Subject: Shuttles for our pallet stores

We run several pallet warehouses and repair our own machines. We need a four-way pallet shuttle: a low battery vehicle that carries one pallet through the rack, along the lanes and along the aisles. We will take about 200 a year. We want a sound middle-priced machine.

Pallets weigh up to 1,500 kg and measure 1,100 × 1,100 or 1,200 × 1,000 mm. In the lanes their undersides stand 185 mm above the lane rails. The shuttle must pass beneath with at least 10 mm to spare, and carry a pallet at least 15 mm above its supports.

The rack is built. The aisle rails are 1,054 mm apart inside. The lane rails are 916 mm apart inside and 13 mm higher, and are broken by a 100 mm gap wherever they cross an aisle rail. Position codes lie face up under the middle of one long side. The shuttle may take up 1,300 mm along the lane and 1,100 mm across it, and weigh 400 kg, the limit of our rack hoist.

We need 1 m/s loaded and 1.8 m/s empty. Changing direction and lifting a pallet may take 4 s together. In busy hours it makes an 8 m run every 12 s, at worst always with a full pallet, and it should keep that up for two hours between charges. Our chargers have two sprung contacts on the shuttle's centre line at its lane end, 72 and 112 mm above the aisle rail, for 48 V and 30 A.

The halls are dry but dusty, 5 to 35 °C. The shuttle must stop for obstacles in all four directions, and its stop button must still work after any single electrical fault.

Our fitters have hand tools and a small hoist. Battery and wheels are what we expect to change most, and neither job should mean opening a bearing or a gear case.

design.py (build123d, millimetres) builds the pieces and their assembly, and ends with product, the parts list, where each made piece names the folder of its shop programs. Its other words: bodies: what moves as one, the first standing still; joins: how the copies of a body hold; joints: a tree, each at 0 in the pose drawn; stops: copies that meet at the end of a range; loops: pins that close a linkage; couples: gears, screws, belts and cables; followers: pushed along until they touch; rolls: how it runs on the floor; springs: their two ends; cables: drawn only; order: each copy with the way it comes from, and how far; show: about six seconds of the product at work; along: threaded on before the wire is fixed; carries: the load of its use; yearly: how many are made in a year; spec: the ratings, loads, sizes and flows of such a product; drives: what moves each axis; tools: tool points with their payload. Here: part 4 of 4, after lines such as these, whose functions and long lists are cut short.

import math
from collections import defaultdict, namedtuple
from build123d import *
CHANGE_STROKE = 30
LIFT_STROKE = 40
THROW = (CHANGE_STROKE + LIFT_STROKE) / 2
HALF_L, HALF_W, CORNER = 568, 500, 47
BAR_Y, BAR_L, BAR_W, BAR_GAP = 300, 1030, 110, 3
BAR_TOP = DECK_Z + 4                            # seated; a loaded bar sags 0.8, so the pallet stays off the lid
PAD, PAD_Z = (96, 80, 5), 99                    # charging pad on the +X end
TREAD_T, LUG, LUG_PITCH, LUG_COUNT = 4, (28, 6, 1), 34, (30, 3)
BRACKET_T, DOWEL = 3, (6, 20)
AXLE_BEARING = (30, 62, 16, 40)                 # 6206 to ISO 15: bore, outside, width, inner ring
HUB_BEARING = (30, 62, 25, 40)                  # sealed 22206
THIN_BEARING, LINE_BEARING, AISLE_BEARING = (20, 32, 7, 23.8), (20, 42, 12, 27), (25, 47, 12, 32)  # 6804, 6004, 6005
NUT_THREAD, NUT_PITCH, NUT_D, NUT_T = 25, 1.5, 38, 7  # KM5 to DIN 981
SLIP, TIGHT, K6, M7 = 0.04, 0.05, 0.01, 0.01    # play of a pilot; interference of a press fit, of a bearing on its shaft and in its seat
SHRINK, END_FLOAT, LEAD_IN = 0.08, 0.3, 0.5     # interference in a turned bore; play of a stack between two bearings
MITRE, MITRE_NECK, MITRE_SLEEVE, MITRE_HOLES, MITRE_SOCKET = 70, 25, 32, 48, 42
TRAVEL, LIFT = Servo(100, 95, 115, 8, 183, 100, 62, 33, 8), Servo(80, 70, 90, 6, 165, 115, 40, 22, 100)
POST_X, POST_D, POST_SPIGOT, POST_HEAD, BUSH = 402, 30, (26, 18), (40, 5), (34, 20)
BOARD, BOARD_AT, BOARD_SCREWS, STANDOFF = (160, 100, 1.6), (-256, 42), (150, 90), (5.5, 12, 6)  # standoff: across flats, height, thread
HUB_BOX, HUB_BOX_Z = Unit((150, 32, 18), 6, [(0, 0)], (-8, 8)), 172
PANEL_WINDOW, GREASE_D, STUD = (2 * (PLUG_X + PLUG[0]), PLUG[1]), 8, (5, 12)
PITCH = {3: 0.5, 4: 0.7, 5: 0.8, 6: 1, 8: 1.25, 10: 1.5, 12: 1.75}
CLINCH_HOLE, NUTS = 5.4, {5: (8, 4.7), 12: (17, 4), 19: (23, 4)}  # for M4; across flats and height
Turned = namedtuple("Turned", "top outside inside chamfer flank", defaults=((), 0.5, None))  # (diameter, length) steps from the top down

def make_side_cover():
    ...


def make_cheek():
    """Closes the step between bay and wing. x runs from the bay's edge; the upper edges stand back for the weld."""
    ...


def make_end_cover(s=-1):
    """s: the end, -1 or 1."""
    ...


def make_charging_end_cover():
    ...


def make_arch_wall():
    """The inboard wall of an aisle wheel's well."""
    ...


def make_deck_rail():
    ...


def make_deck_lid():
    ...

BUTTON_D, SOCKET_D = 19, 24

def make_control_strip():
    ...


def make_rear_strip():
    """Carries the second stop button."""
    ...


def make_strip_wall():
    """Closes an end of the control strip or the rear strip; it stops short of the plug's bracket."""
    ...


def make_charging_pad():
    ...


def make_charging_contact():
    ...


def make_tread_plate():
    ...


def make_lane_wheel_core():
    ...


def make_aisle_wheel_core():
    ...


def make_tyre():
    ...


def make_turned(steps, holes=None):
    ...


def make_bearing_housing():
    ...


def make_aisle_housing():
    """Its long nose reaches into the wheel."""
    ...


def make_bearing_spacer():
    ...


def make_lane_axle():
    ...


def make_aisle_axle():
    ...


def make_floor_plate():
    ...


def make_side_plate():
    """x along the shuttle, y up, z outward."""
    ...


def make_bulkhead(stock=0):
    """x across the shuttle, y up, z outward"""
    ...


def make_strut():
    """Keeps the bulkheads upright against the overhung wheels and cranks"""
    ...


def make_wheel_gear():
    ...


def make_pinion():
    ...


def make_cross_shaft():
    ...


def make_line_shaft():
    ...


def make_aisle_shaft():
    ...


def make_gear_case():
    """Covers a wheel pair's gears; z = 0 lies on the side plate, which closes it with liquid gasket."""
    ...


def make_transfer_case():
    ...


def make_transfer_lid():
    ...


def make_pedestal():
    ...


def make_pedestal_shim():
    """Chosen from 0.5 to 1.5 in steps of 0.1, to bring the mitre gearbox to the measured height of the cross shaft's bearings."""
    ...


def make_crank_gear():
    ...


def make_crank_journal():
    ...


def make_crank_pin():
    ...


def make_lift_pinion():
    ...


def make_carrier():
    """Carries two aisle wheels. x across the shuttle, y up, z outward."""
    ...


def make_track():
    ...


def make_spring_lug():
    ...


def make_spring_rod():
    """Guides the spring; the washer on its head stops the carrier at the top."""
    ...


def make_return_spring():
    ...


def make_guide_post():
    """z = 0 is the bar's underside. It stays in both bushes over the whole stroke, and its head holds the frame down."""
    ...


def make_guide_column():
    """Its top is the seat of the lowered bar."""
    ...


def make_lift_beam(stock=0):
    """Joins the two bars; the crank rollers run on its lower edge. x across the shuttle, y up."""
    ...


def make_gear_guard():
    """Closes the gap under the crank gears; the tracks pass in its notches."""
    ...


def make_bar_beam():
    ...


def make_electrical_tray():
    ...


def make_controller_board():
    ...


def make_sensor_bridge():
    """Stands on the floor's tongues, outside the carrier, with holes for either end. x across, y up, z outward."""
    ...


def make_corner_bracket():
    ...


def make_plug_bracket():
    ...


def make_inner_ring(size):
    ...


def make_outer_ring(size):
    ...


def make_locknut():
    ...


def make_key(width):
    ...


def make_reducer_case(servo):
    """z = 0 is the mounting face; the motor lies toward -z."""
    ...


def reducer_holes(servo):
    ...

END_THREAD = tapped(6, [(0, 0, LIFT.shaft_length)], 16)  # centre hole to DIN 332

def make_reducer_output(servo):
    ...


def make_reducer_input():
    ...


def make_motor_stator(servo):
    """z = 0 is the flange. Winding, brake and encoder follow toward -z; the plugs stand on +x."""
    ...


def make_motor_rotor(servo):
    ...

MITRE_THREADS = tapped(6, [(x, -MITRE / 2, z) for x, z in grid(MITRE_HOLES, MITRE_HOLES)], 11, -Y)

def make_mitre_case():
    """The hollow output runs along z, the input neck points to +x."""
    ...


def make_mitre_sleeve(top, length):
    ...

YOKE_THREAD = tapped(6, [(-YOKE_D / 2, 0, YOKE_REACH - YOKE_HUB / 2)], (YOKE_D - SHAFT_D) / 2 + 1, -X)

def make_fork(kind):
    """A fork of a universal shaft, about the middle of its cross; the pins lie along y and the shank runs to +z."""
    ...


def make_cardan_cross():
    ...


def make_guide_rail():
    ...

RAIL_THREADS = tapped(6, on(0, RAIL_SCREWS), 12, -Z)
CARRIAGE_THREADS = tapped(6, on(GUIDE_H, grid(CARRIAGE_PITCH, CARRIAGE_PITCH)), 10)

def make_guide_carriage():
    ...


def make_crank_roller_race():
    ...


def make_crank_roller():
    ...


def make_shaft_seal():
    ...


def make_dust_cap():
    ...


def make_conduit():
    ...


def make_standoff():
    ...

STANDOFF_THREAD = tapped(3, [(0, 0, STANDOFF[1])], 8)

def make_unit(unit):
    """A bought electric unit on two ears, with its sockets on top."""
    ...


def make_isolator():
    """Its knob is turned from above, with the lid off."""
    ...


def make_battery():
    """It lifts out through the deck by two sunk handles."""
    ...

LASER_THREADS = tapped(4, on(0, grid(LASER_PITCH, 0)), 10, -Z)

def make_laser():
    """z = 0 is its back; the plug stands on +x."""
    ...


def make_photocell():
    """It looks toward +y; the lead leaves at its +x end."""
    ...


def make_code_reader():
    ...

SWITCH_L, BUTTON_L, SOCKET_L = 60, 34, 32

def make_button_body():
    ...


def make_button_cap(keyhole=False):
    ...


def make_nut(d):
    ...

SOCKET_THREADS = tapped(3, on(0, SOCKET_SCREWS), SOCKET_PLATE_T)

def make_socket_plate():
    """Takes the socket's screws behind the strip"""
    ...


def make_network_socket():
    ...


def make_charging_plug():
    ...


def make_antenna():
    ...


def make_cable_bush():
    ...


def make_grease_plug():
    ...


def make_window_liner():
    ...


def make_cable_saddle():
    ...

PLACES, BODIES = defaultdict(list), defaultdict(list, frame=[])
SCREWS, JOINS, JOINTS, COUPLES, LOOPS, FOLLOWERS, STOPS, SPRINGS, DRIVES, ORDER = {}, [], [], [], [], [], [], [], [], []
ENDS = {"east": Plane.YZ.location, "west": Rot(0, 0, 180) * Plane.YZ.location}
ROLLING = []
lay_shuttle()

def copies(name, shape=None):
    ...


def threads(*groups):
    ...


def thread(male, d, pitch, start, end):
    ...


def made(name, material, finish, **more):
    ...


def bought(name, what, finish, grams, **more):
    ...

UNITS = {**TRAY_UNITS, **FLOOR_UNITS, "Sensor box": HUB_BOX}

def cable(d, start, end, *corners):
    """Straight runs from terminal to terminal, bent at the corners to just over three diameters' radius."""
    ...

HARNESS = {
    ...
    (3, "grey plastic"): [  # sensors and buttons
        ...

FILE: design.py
        [("Photocell-2", 0), ("Sensor box-2", 7), (-72, 455.5, 167), (-72, 455.5, 146), (-72, 432, 146), (-228, 432, 146), (-228, 432, 50), (-228, 340, 50),
         (-332, 340, 50), (-332, 96, 50), (-392, 96, 50), (-412, 24, 50), (-412, 24, 82), (-412, -8, 82), (-412, 12.5, 180)],
        [("Obstacle laser-2", 0), ("Sensor box-2", 9), (-147, 465, 146), (-68, 465, 146), (-68, 428, 146), (-224, 428, 146), (-224, 428, 54), (-224, 332, 54),
         (-328, 332, 54), (-328, 96, 54), (-328, 96, 180), (-328, 37.5, 180)],
        [("Photocell-9", 0), ("Sensor box-2", 10), (-508, 444.5, 167), (-508, 368, 167), (-440, 368, 167), (-440, 368, 140), (-440, 220, 140), (-440, 220, 164),
         (-440, 84, 164), (-416, 84, 164), (-416, 62.5, 164)],
        [("Photocell-10", 1), ("Sensor box-2", 11), (-512, 458.5, 134.5), (-512, 436, 134.5), (-468, 364, 162), (-444, 364, 162), (-444, 364, 142),
         (-444, 244, 142), (-444, 244, 170), (-444, 88, 170), (-412, 88, 170), (-412, 62.5, 180)]],
    (2.5, "red plastic"): [  # precharge and converter
        [("Fuse box-1", 1), ("Precharge-1", 3), (286.5, -96, 88), (337, -46, 78)],
        [("Precharge-1", 2), ("Drive fuse block-1", 3), (323, -46, 82), (262, -124, 94)],
        [("Fuse box-1", 0), ("Converter-1", 3), (273.5, -96, 100), (144, -214, 98)],
        [("Converter-1", 0), ("Controller board-1", "supply 1"), (72, -214, 90), (72, -172, 90), (72, -172, 54), (-168, -172, 54), (-168, -20, 54), (-168, -20, 74),
         (-320, -20, 74), (-320, 2, 74)]],
    (2.5, "black plastic"): [  # the converter's returns
        [("Bus bar-1", 3), ("Converter-1", 2), (260, -184, 92), (120, -214, 86)],
        [("Converter-1", 1), ("Controller board-1", "supply 2"), (96, -214, 90), (96, -172, 90), (96, -172, 50), (-148, -172, 50), (-148, -144, 50),
         (-168, -144, 50), (-168, -16, 50), (-168, -16, 74), (-316, -16, 74), (-316, 2, 74)]],
    (2, "black plastic"): [  # antenna
        [("Antenna-1", 0), ("Radio-1", 2), (544, -255, 174), (544, -216, 174), (544, -216, 98), (544, -232, 98), (320, -232, 98), (320, -276, 54), (-96, -276, 54),
         (-96, -276, 86), (-96, -226, 86)]],
}

if __name__ == "__main__":
    assembly = Compound(children=[
        *copies("Floor plate", make_floor_plate()),  # Floor plate
        *copies("Side plate", make_side_plate()),  # Side plate
        *copies("Bulkhead", make_bulkhead()),  # Bulkhead
        *copies("Strut", make_strut()),  # Strut
        *copies("Side cover", make_side_cover()),  # Side cover
        *copies("End cover", make_end_cover()),  # End cover
        *copies("Charging end cover", make_charging_end_cover()),  # Charging end cover
        *copies("Cheek", make_cheek()),  # Cheek
        *copies("Arch wall", make_arch_wall()),  # Arch wall
        *copies("Deck rail", make_deck_rail()),  # Deck rail
        *copies("Deck lid", make_deck_lid()),  # Deck lid
        *copies("Control strip", make_control_strip()),  # Control strip
        *copies("Rear strip", make_rear_strip()),  # Rear strip
        *copies("Strip wall", make_strip_wall()),  # Strip wall
        *copies("Charging pad", make_charging_pad()),  # Charging pad
        *copies("Charging contact", make_charging_contact()),  # Charging contact
        *copies("Lane wheel core", make_lane_wheel_core()),  # Lane wheel core
        *copies("Aisle wheel core", make_aisle_wheel_core()),  # Aisle wheel core
        *copies("Tyre", make_tyre()),  # Tyre
        *copies("Lane axle", make_lane_axle()),  # Lane axle
        *copies("Aisle axle", make_aisle_axle()),  # Aisle axle
        *copies("Bearing housing", make_bearing_housing()),  # Bearing housing
        *copies("Aisle housing", make_aisle_housing()),  # Aisle housing
        *copies("Bearing spacer", make_bearing_spacer()),  # Bearing spacer
        *copies("Wheel gear", make_wheel_gear()),  # Wheel gear
        *copies("Pinion", make_pinion()),  # Pinion
        *copies("Gear case", make_gear_case()),  # Gear case
        *copies("Cross shaft", make_cross_shaft()),  # Cross shaft
        *copies("Line shaft", make_line_shaft()),  # Line shaft
        *copies("Aisle shaft", make_aisle_shaft()),  # Aisle shaft
        *copies("Transfer case", make_transfer_case()),  # Transfer case
        *copies("Transfer lid", make_transfer_lid()),  # Transfer lid
        *copies("Pedestal", make_pedestal()),  # Pedestal
        *copies("Pedestal shim", make_pedestal_shim()),  # Pedestal shim
        *copies("Crank gear", make_crank_gear()),  # Crank gear
        *copies("Crank journal", make_crank_journal()),  # Crank journal
        *copies("Crank pin", make_crank_pin()),  # Crank pin
        *copies("Lift pinion", make_lift_pinion()),  # Lift pinion
        *copies("Carrier", make_carrier()),  # Carrier
        *copies("Track", make_track()),  # Track
        *copies("Spring lug", make_spring_lug()),  # Spring lug
        *copies("Spring rod", make_spring_rod()),  # Spring rod
        *copies("Return spring", make_return_spring()),  # Return spring
        *copies("Lift beam", make_lift_beam()),  # Lift beam
        *copies("Gear guard", make_gear_guard()),  # Gear guard
        *copies("Bar beam", make_bar_beam()),  # Bar beam
        *copies("Tread plate", make_tread_plate()),  # Tread plate
        *copies("Guide post", make_guide_post()),  # Guide post
        *copies("Guide column", make_guide_column()),  # Guide column
        *copies("Electrical tray", make_electrical_tray()),  # Electrical tray
        *copies("Controller board", make_controller_board()),  # Controller board
        *copies("Sensor bridge", make_sensor_bridge()),  # Sensor bridge
        *copies("Corner bracket", make_corner_bracket()),  # Corner bracket
        *copies("Plug bracket", make_plug_bracket()),  # Plug bracket
        *copies("Travel motor stator", make_motor_stator(TRAVEL)),  # Travel motor stator
        *copies("Travel motor rotor", make_motor_rotor(TRAVEL)),  # Travel motor rotor
        *copies("Travel reducer case", make_reducer_case(TRAVEL)),  # Travel reducer case
        *copies("Travel reducer input", make_reducer_input()),  # Travel reducer input
        *copies("Travel reducer output", make_reducer_output(TRAVEL)),  # Travel reducer output
        *copies("Lift motor stator", make_motor_stator(LIFT)),  # Lift motor stator
        *copies("Lift motor rotor", make_motor_rotor(LIFT)),  # Lift motor rotor
        *copies("Lift reducer case", make_reducer_case(LIFT)),  # Lift reducer case
        *copies("Lift reducer input", make_reducer_input()),  # Lift reducer input
        *copies("Lift reducer output", make_reducer_output(LIFT)),  # Lift reducer output
        *copies("Mitre case", make_mitre_case()),  # Mitre case
        *copies("Mitre input", make_mitre_sleeve(MITRE / 2 + MITRE_NECK, (MITRE - MITRE_SLEEVE) / 2 + MITRE_NECK - 1)),  # Mitre input
        *copies("Mitre output", make_mitre_sleeve(MITRE / 2, MITRE)),  # Mitre output
        *copies("Cardan yoke", make_fork("yoke")),  # Cardan yoke
        *copies("Cardan sleeve", make_fork("sleeve")),  # Cardan sleeve
        *copies("Cardan spline", make_fork("spline")),  # Cardan spline
        *copies("Cardan cross", make_cardan_cross()),  # Cardan cross
        *copies("Guide rail", make_guide_rail()),  # Guide rail
        *copies("Guide carriage", make_guide_carriage()),  # Guide carriage
        *copies("Crank roller race", make_crank_roller_race()),  # Crank roller race
        *copies("Crank roller", make_crank_roller()),  # Crank roller
        *copies("Guide bush", make_turned(Turned(0, [(BUSH[0] + SHRINK, BUSH[1])], [(POST_D, BUSH[1])]))),  # Guide bush
        *copies("Bearing 6206 inner", make_inner_ring(AXLE_BEARING)),  # Bearing 6206 inner
        *copies("Bearing 6206 outer", make_outer_ring(AXLE_BEARING)),  # Bearing 6206 outer
        *copies("Bearing 22206 inner", make_inner_ring(HUB_BEARING)),  # Bearing 22206 inner
        *copies("Bearing 22206 outer", make_outer_ring(HUB_BEARING)),  # Bearing 22206 outer
        *copies("Bearing NUP206 inner", make_inner_ring(AXLE_BEARING)),  # Bearing NUP206 inner
        *copies("Bearing NUP206 outer", make_outer_ring(AXLE_BEARING)),  # Bearing NUP206 outer
        *copies("Bearing 6804 inner", make_inner_ring(THIN_BEARING)),  # Bearing 6804 inner
        *copies("Bearing 6804 outer", make_outer_ring(THIN_BEARING)),  # Bearing 6804 outer
        *copies("Bearing 6004 inner", make_inner_ring(LINE_BEARING)),  # Bearing 6004 inner
        *copies("Bearing 6004 outer", make_outer_ring(LINE_BEARING)),  # Bearing 6004 outer
        *copies("Bearing 6005 inner", make_inner_ring(AISLE_BEARING)),  # Bearing 6005 inner
        *copies("Bearing 6005 outer", make_outer_ring(AISLE_BEARING)),  # Bearing 6005 outer
        *copies("Locknut", make_locknut()),  # Locknut
        *copies("Shaft seal", make_shaft_seal()),  # Shaft seal
        *copies("Dust cap", make_dust_cap()),  # Dust cap
        *copies("Key 6", make_key(6)),  # Key 6
        *copies("Key 8", make_key(8)),  # Key 8
        *copies("Dowel", make_turned(Turned(DOWEL[1], [(DOWEL[0] + K6, DOWEL[1])]))),  # Dowel
        *copies("End washer", make_turned(Turned(2, [(24, 2)], [(8.4, 2)], 0))),  # End washer
        *copies("Clinch nut", make_turned(Turned(2, [(7.9, 2), (CLINCH_HOLE, 0.9)], [(4, 2.9)], 0))),  # Clinch nut
        *copies("Standoff", make_standoff()),  # Standoff
        *copies("Cable bush", make_cable_bush()),  # Cable bush
        *copies("Conduit", make_conduit()),  # Conduit
        *copies("Battery", make_battery()),  # Battery
        *copies("Servo drive", make_unit(UNITS["Servo drive"])),  # Servo drive
        *copies("Sensor box", make_unit(HUB_BOX)),  # Sensor box
        *copies("Fuse holder", make_unit(UNITS["Fuse holder"])),  # Fuse holder
        *copies("Isolator", make_isolator()),  # Isolator
        *copies("Contactor", make_unit(UNITS["Contactor"])),  # Contactor
        *copies("Bus bar", make_unit(UNITS["Bus bar"])),  # Bus bar
        *copies("Drive fuse block", make_unit(UNITS["Drive fuse block"])),  # Drive fuse block
        *copies("Precharge", make_unit(UNITS["Precharge"])),  # Precharge
        *copies("Converter", make_unit(UNITS["Converter"])),  # Converter
        *copies("Safety relay", make_unit(UNITS["Safety relay"])),  # Safety relay
        *copies("Radio", make_unit(UNITS["Radio"])),  # Radio
        *copies("Fuse box", make_unit(UNITS["Fuse box"])),  # Fuse box
        *copies("Distance laser", make_laser()),  # Distance laser
        *copies("Obstacle laser", make_laser()),  # Obstacle laser
        *copies("Photocell", make_photocell()),  # Photocell
        *copies("Code reader", make_code_reader()),  # Code reader
        *copies("Proximity switch", make_turned(Turned(0, [(12, SWITCH_L)]))),  # Proximity switch
        *copies("Antenna", make_antenna()),  # Antenna
        *copies("Key switch", make_button_body()),  # Key switch
        *copies("Key switch cap", make_button_cap(keyhole=True)),  # Key switch cap
        *copies("Start button", make_button_body()),  # Start button
        *copies("Start button cap", make_button_cap()),  # Start button cap
        *copies("Stop button", make_button_body()),  # Stop button
        *copies("Stop button cap", make_button_cap()),  # Stop button cap
        *copies("Button nut", make_nut(BUTTON_D)),  # Button nut
        *copies("Switch nut", make_nut(12)),  # Switch nut
        *copies("Socket plate", make_socket_plate()),  # Socket plate
        *copies("Nut M5", make_nut(5)),  # Nut M5
        *copies("Contact stud", make_turned(Turned(0, [(STUD[0] + SHRINK, 2.5), (STUD[0], STUD[1] - 2.5)], chamfer=0))),  # Contact stud
        *copies("Shaft washer", make_turned(Turned(1.5, [(30, 1.5)], [(6.4, 1.5)], 0))),  # Shaft washer
        *copies("Grease plug", make_grease_plug()),  # Grease plug
        *copies("Window liner", make_window_liner()),  # Window liner
        *copies("Cable saddle", make_cable_saddle()),  # Cable saddle
        *copies("Network socket", make_network_socket()),  # Network socket
        *copies("Charging plug", make_charging_plug()),  # Charging plug
        *copies("Sunk screw M4x8"),  # Sunk screw M4x8
        *copies("Sunk screw M4x10"),  # Sunk screw M4x10
        *copies("Sunk screw M4x12"),  # Sunk screw M4x12
        *copies("Sunk screw M6x16"),  # Sunk screw M6x16
        *copies("Sunk screw M6x35"),  # Sunk screw M6x35
        *copies("Sunk screw M8x20"),  # Sunk screw M8x20
        *copies("Sunk screw M10x30"),  # Sunk screw M10x30
        *copies("Set screw M6x8"),  # Set screw M6x8
        *copies("Cap screw M3x8"),  # Cap screw M3x8
        *copies("Cap screw M3x14"),  # Cap screw M3x14
        *copies("Cap screw M3x20"),  # Cap screw M3x20
        *copies("Cap screw M4x8"),  # Cap screw M4x8
        *copies("Cap screw M4x10"),  # Cap screw M4x10
        *copies("Cap screw M4x12"),  # Cap screw M4x12
        *copies("Cap screw M4x20"),  # Cap screw M4x20
        *copies("Cap screw M4x35"),  # Cap screw M4x35
        *copies("Cap screw M6x10"),  # Cap screw M6x10
        *copies("Cap screw M6x12"),  # Cap screw M6x12
        *copies("Cap screw M6x16"),  # Cap screw M6x16
        *copies("Cap screw M6x20"),  # Cap screw M6x20
        *copies("Cap screw M6x25"),  # Cap screw M6x25
        *copies("Cap screw M6x40"),  # Cap screw M6x40
        *copies("Cap screw M8x12"),  # Cap screw M8x12
        *copies("Cap screw M8x16"),  # Cap screw M8x16
        *copies("Cap screw M8x20"),  # Cap screw M8x20
        *copies("Cap screw M8x25"),  # Cap screw M8x25
        *copies("Cap screw M10x30"),  # Cap screw M10x30
    ])

ORANGE, ZINC, DC01, S355, C45, CRMO, CASE_STEEL, AL = ("#ff5a0a paint", "zinc steel", "steel DC01", "structural steel S355", "steel C45", "alloy steel 42CrMo4",
                                                       "case-hardening steel 16MnCr5", "aluminium 6061-T6")
MOTORS = {"Travel": "servo motor 48 V 1500 W, 4.8 N m, 3000 rpm (4000 at most), with spring-applied brake and absolute encoder",
          "Lift": "servo motor 48 V 750 W, 2.39 N m, 3000 rpm, with spring-applied brake and absolute encoder"}
REDUCERS = {"Travel": "planetary reducer size 80, 8:1, 50 N m, 80 at peak, shaft 20 x 62", "Lift": "planetary reducer size 80, 100:1, 120 N m, 192 at peak"}
MITRE_BOX, CARDAN = "spiral bevel gearbox 1:1, size 70, hollow shafts 20, 45 N m", "telescopic universal shaft, bores 20, 150 N m"
GUIDE, CRANK_ROLLER = "roller linear guide size 25, carriage 91 long, 680 N m static in pitch, rail 121 long tapped from behind", "yoke track roller NATV12, 12 x 32 x 15, crowned"
BUTTONS = {"Key switch": ("key switch 19 mm, two contacts, 24 V 3 A", "aluminium"), "Start button": ("push button 19 mm, 24 V 3 A, green", "#00a070 plastic"),
           "Stop button": ("latching stop button 19 mm, two NC contacts, 24 V 3 A", "#f4502c plastic")}
LANE_ANGLE = round(math.degrees(math.acos(1 - CHANGE_STROKE / THROW)), 1)  # cranks in the middle: aisle wheels up, bars still seated

product = {
    "name": "Four-way pallet shuttle",
    "yearly": 200,
    "pieces": {name: entry for piece in [
        *(made(name, "mild steel S235", ORANGE) for name in ("Side cover", "End cover", "Charging end cover", "Cheek", "Arch wall", "Deck rail", "Deck lid",
                                                            "Control strip", "Rear strip", "Strip wall")),
        *(made(name, S355, ZINC) for name in ("Floor plate", "Side plate", "Bulkhead", "Carrier", "Bar beam", "Spring lug")),
        *(made(name, C45, ZINC) for name in ("Lane wheel core", "Aisle wheel core", "Bearing housing", "Aisle housing", "Guide column", "Spring rod", "Strut")),
        *(made(name, CRMO, ZINC) for name in ("Lane axle", "Aisle axle")),
        *(made(name, CRMO, "blackened steel") for name in ("Cross shaft", "Line shaft", "Aisle shaft", "Crank journal", "Crank pin")),
        *(made(name, CASE_STEEL, "blackened steel") for name in ("Wheel gear", "Pinion", "Crank gear", "Lift pinion")),
        *(made(name, "wear steel 450 HB", "blackened steel") for name in ("Track", "Lift beam")),
        *(made(name, AL, "aluminium") for name in ("Gear case", "Transfer case", "Transfer lid", "Tread plate")),
        *(made(name, DC01, ZINC) for name in ("Pedestal", "Corner bracket", "Sensor bridge", "Plug bracket")),
        *(made(name, "galvanised steel DX51D", ZINC) for name in ("Electrical tray", "Gear guard")),
        made("Bearing spacer", C45, "blackened steel"), made("Guide post", C45, "chrome"), made("Pedestal shim", "stainless steel 304", "stainless steel"),
        made("Tyre", "TPU", "#45443c plastic"), made("Return spring", "spring steel", "blackened steel"), made("Controller board", "FR4", "green plastic"),
        made("Charging pad", "phenolic laminate", "#e6c419 plastic"), made("Charging contact", "copper", "nickel"),
        *(bought(f"{kind} motor {part}", MOTORS[kind], finish, grams) for kind, masses in (("Travel", (5200, 1300)), ("Lift", (3000, 700)))
          for part, finish, grams in zip(("stator", "rotor"), ("black paint", "steel"), masses)),
        *(bought(f"{kind} reducer case", REDUCERS[kind], "aluminium", grams, threads=threads(*reducer_holes(servo)))
          for kind, servo, grams in (("Travel", TRAVEL, 2200), ("Lift", LIFT, 2800))),
        *(bought(f"{kind} reducer input", REDUCERS[kind], "steel", 180) for kind in REDUCERS),
        bought("Travel reducer output", REDUCERS["Travel"], "steel", 450), bought("Lift reducer output", REDUCERS["Lift"], "steel", 500, threads=threads(END_THREAD)),
        bought("Mitre case", MITRE_BOX, "#3a5a80 paint", 1200, threads=threads(MITRE_THREADS)),
        bought("Mitre input", MITRE_BOX, "steel", 240), bought("Mitre output", MITRE_BOX, "steel", 340),
        *(bought(f"Cardan {part}", CARDAN, "blackened steel", grams) for part, grams in (("cross", 40), ("sleeve", 830), ("spline", 520))),
        bought("Cardan yoke", CARDAN, "blackened steel", 160, threads=threads(YOKE_THREAD)),
        bought("Guide rail", GUIDE, "steel", 390, threads=threads(RAIL_THREADS)),
        bought("Guide carriage", GUIDE, "steel", 510, threads=threads(CARRIAGE_THREADS)),
        bought("Crank roller race", CRANK_ROLLER, "steel", 20), bought("Crank roller", CRANK_ROLLER, "steel", 55),
        bought("Guide bush", "steel-backed bronze bush 30 x 34 x 20, ISO 3547", "bronze", 30),
        *(bought(f"Bearing {number} {part}", f"{kind} {number} C3, 30 x 62 x 16", "steel", grams) for part, grams in (("inner", 65), ("outer", 135))
          for number, kind in ((6206, "sealed ball bearing"), ("NUP206", "cylindrical roller bearing"))),
        *(bought(f"Bearing 22206 {part}", "sealed spherical roller bearing 22206-2RS, 30 x 62 x 25", "steel", grams) for part, grams in (("inner", 110), ("outer", 230))),
        bought("Shaft seal", "radial shaft seal DIN 3760 A 38 x 72 x 7", "black rubber", 35, material="rubber NBR"),
        bought("Dust cap", "end cap for a 72 mm hub", "black plastic", 12, material="PVC"),
        bought("Conduit", "rigid conduit 20 x 1.5, cut to 75 and deburred", "grey plastic", 9, material="PVC"),
        *({f"Bearing {number} {part}": {"bought": f"BEARING {number}"}} for number in (6804, 6004, 6005) for part in ("inner", "outer")),
        bought("Locknut", "shaft nut KM5, M25 x 1.5", "steel", 28, threads=thread(False, NUT_THREAD, NUT_PITCH, 0, -NUT_T)),
        bought("Key 6", "parallel key DIN 6885 A 6 x 6 x 32", "steel", 8), bought("Key 8", "parallel key DIN 6885 A 8 x 7 x 16", "steel", 6),
        bought("End washer", "large washer ISO 7093, 8.4 x 24 x 2", ZINC, 6), bought("Shaft washer", "wide washer 6.4 x 30 x 1.5", ZINC, 8),
        bought("Cable bush", "ribbed push-in cable grommet for a 24 mm hole", "black plastic", 2, material="PA6"),
        bought("Grease plug", "ribbed sealing plug for an 8 mm hole", "black plastic", 1, material="LDPE"),
        bought("Window liner", "adhesive-lined grommet strip 12 wide", "black plastic", 9, material="PA6"),
        bought("Cable saddle", "self-adhesive cable saddle", "black plastic", 1, material="PA6"),
        bought("Contact stud", "flush self-clinching stud M5 x 12, phosphor bronze", "nickel", 2, material="phosphor bronze", threads=thread(True, STUD[0], PITCH[STUD[0]], -3, -STUD[1])),
        bought("Switch nut", "thin nut M12 x 1", "nickel", 4, threads=thread(False, 12, 1, 0, NUTS[12][1])),
        {"Nut M5": {"bought": "ISO4032 M5"}}, bought("Socket plate", "D-size fixing plate, tapped M3", "nickel", 9, threads=threads(SOCKET_THREADS)),
        {"Dowel": {"bought": "ISO2338 6x20"}, "Clinch nut": {"bought": "CLINCH M4"}},
        bought("Standoff", "hexagon spacer M3 x 12, male and female", "nickel", 2, threads=threads(STANDOFF_THREAD) + thread(True, 3, PITCH[3], 0, -STANDOFF[2])),
        bought("Battery", "lithium iron phosphate battery 48 V 40 Ah, with BMS protection, thermistor, key input and switched charging port", "#2b2f36 paint", 25000),
        bought("Servo drive", "servo drive 48 V, 40 A, 120 A peak, CAN, with brake output, two-channel safe torque off and coded plugs", "black paint", 550),
        bought("Fuse holder", "fuse holder with fuse 63 A 58 V", "black plastic", 90), bought("Isolator", "battery isolator switch 48 V 150 A", "red plastic", 180),
        bought("Contactor", "contactor 48 V 150 A with mirror contact, coil 24 V", "black plastic", 300), bought("Bus bar", "bus bar terminal block 150 A, five studs", "black plastic", 90),
        bought("Precharge", "precharge relay 24 V with resistor 47 ohm and a contact that closes at 95% of the battery's voltage", "aluminium", 60),
        bought("Drive fuse block", "three-way fuse block 58 V with fuses 25 A, 25 A and 40 A", "black plastic", 120),
        bought("Converter", "DC-DC converter 48 V to 24 V, 150 W", "aluminium", 250),
        bought("Safety relay", "two-channel safety relay 24 V with feedback loop", "yellow plastic", 190), bought("Radio", "WLAN client module 24 V 4 W, with serial port", "#3a5a80 paint", 200),
        bought("Sensor box", "sensor distribution box 24 V, eleven M8 ports", "yellow plastic", 160),
        bought("Fuse box", "two-way fuse box 58 V with fuses 10 A and 40 A", "black plastic", 60),
        bought("Distance laser", "laser distance sensor 24 V 2 W", "#7a0c18 plastic", 65, threads=threads(LASER_THREADS)),
        bought("Obstacle laser", "laser obstacle sensor 24 V 2 W", "#1c1416 plastic", 65, threads=threads(LASER_THREADS)),
        bought("Photocell", "photoelectric sensor 24 V 0.5 W", "black plastic", 15), bought("Code reader", "bar code reader 24 V 3 W, CAN", "#3a5a80 paint", 80),
        bought("Proximity switch", "inductive proximity sensor M12 x 1, 24 V, flush, range 4 mm, PNP, normally closed", "nickel", 25, threads=thread(True, 12, 1, 0, -SWITCH_L)),
        bought("Antenna", "self-adhesive WLAN antenna 2.4 and 5.8 GHz", "light grey plastic", 8),
        *(bought(name, what, "chrome", 20, threads=thread(True, BUTTON_D, 1, 0, -BUTTON_L)) for name, (what, _) in BUTTONS.items()),
        *(bought(name + " cap", what, finish, 2) for name, (what, finish) in BUTTONS.items()),
        bought("Button nut", "panel nut M19 x 1", "nickel", 5, threads=thread(False, BUTTON_D, 1, 0, NUTS[BUTTON_D][1])),
        bought("Network socket", "RJ45 panel socket, D-size flange", "black plastic", 20), bought("Charging plug", "two-pole battery connector 50 A", "light grey plastic", 45),
        {name: {"bought": "{} M{}x{}".format(*size), "finish": "blackened steel"} for name, size in SCREWS.items()},
    ] for name, entry in piece.items()},
    "bodies": dict(BODIES),
    "joins": JOINS,
    "joints": JOINTS,
    "couples": COUPLES,
    "loops": LOOPS,
    "followers": FOLLOWERS,
    "stops": STOPS,
    "springs": SPRINGS,
    "drives": DRIVES,
    # On rails it runs on its tyres, on a flat floor on the flanges beside them.
    "rolls": {"along": [0, -1, 0], "wheels": ROLLING, "driven_by": "aisle travel"},
    "tools": [{"on": f"Tread plate-{k + 1}", "at": [0, y, BAR_TOP + LUG[2]], "payload_kg": 750} for k, y in enumerate((-BAR_Y, BAR_Y))],
    "carries": [{"on": ["Tread plate-1", "Tread plate-2"], "newtons": 14715}],
    # 48 V, 55 A peak (travel and lift never run together): battery plus > 63 A fuse > isolator > fuse box and contactor > drive fuse block;
    #   battery minus > minus bar; all 16 mm2. Each drive has a pair of 6 mm2 behind its own fuse: 40 A for travel, 25 A for a lift.
    #   The key switch wakes the battery; the isolator under the lid is for service.
    # Charging, 30 A: pad and panel plug > 40 A in the fuse box > the battery's charge port, which is dead until it sees a charger; 6 mm2.
    # 24 V, 6 A: isolator > 10 A in the fuse box (precharge too) > converter > board J1 (3 A fuse) > sensors, reader, radio, safety relay.
    #   5 V 0.5 A and 3.3 V are made on the board.
    # Motors: east lift on Servo drive-1, west lift on -2 (12 A, 18 peak), travel on -3 (loaded 11 A rolling and 40 at the end of a start;
    #   the drive limits its intake to 50). Each has one cable for phases and brake,
    #   from the drive's brake output, and one for its encoder. CAN from the board: J6 reader, J7 battery, J8 to J10 drives.
    #   Each of these plugs, and the radio's, has a TVS array on its data lines.
    # Stop: both contacts of each stop button, in series with the other's > safety relay > safe torque off of each drive, which also closes its brake, and > precharge relay >
    #   contactor coil. Either path stops the shuttle alone. The precharge relay closes the contactor only once the drives are charged, and the
    #   safety relay resets only through the contactor's mirror contact. Board and radio stay live. J5 feeds and watches the relay, and can open
    #   the coil too. Key switch and start button: J4.
    # Every lead ends in a keyed plug; only the sockets are drawn
    "cables": [{"d": d, "finish": finish, "through": cable(d, *run)} for (d, finish), runs in HARNESS.items() for run in runs],
    "order": ORDER,
    "show": [{"move": {"travel": 360}, "seconds": 1.3}, {"move": {"lift east": LANE_ANGLE, "lift west": LANE_ANGLE}, "seconds": 1.3},
             {"move": {"lift east": 180, "lift west": 180}, "seconds": 1.5}, {"move": {"lift east": 0, "lift west": 0}, "seconds": 2.7}],
    "spec": {"size": [2 * HALF_L + PAD[2], 2 * HALF_W, BAR_TOP + LUG[2]], "grams": 350000, "volts": 48, "watts": 3000,
             "work": [{"drive": f"lift {end}", "by": "motor", "out": "pallet lift", "travel": LIFT_STROKE, "newtons": 7650, "rated": 315000} for end in ENDS]},
}
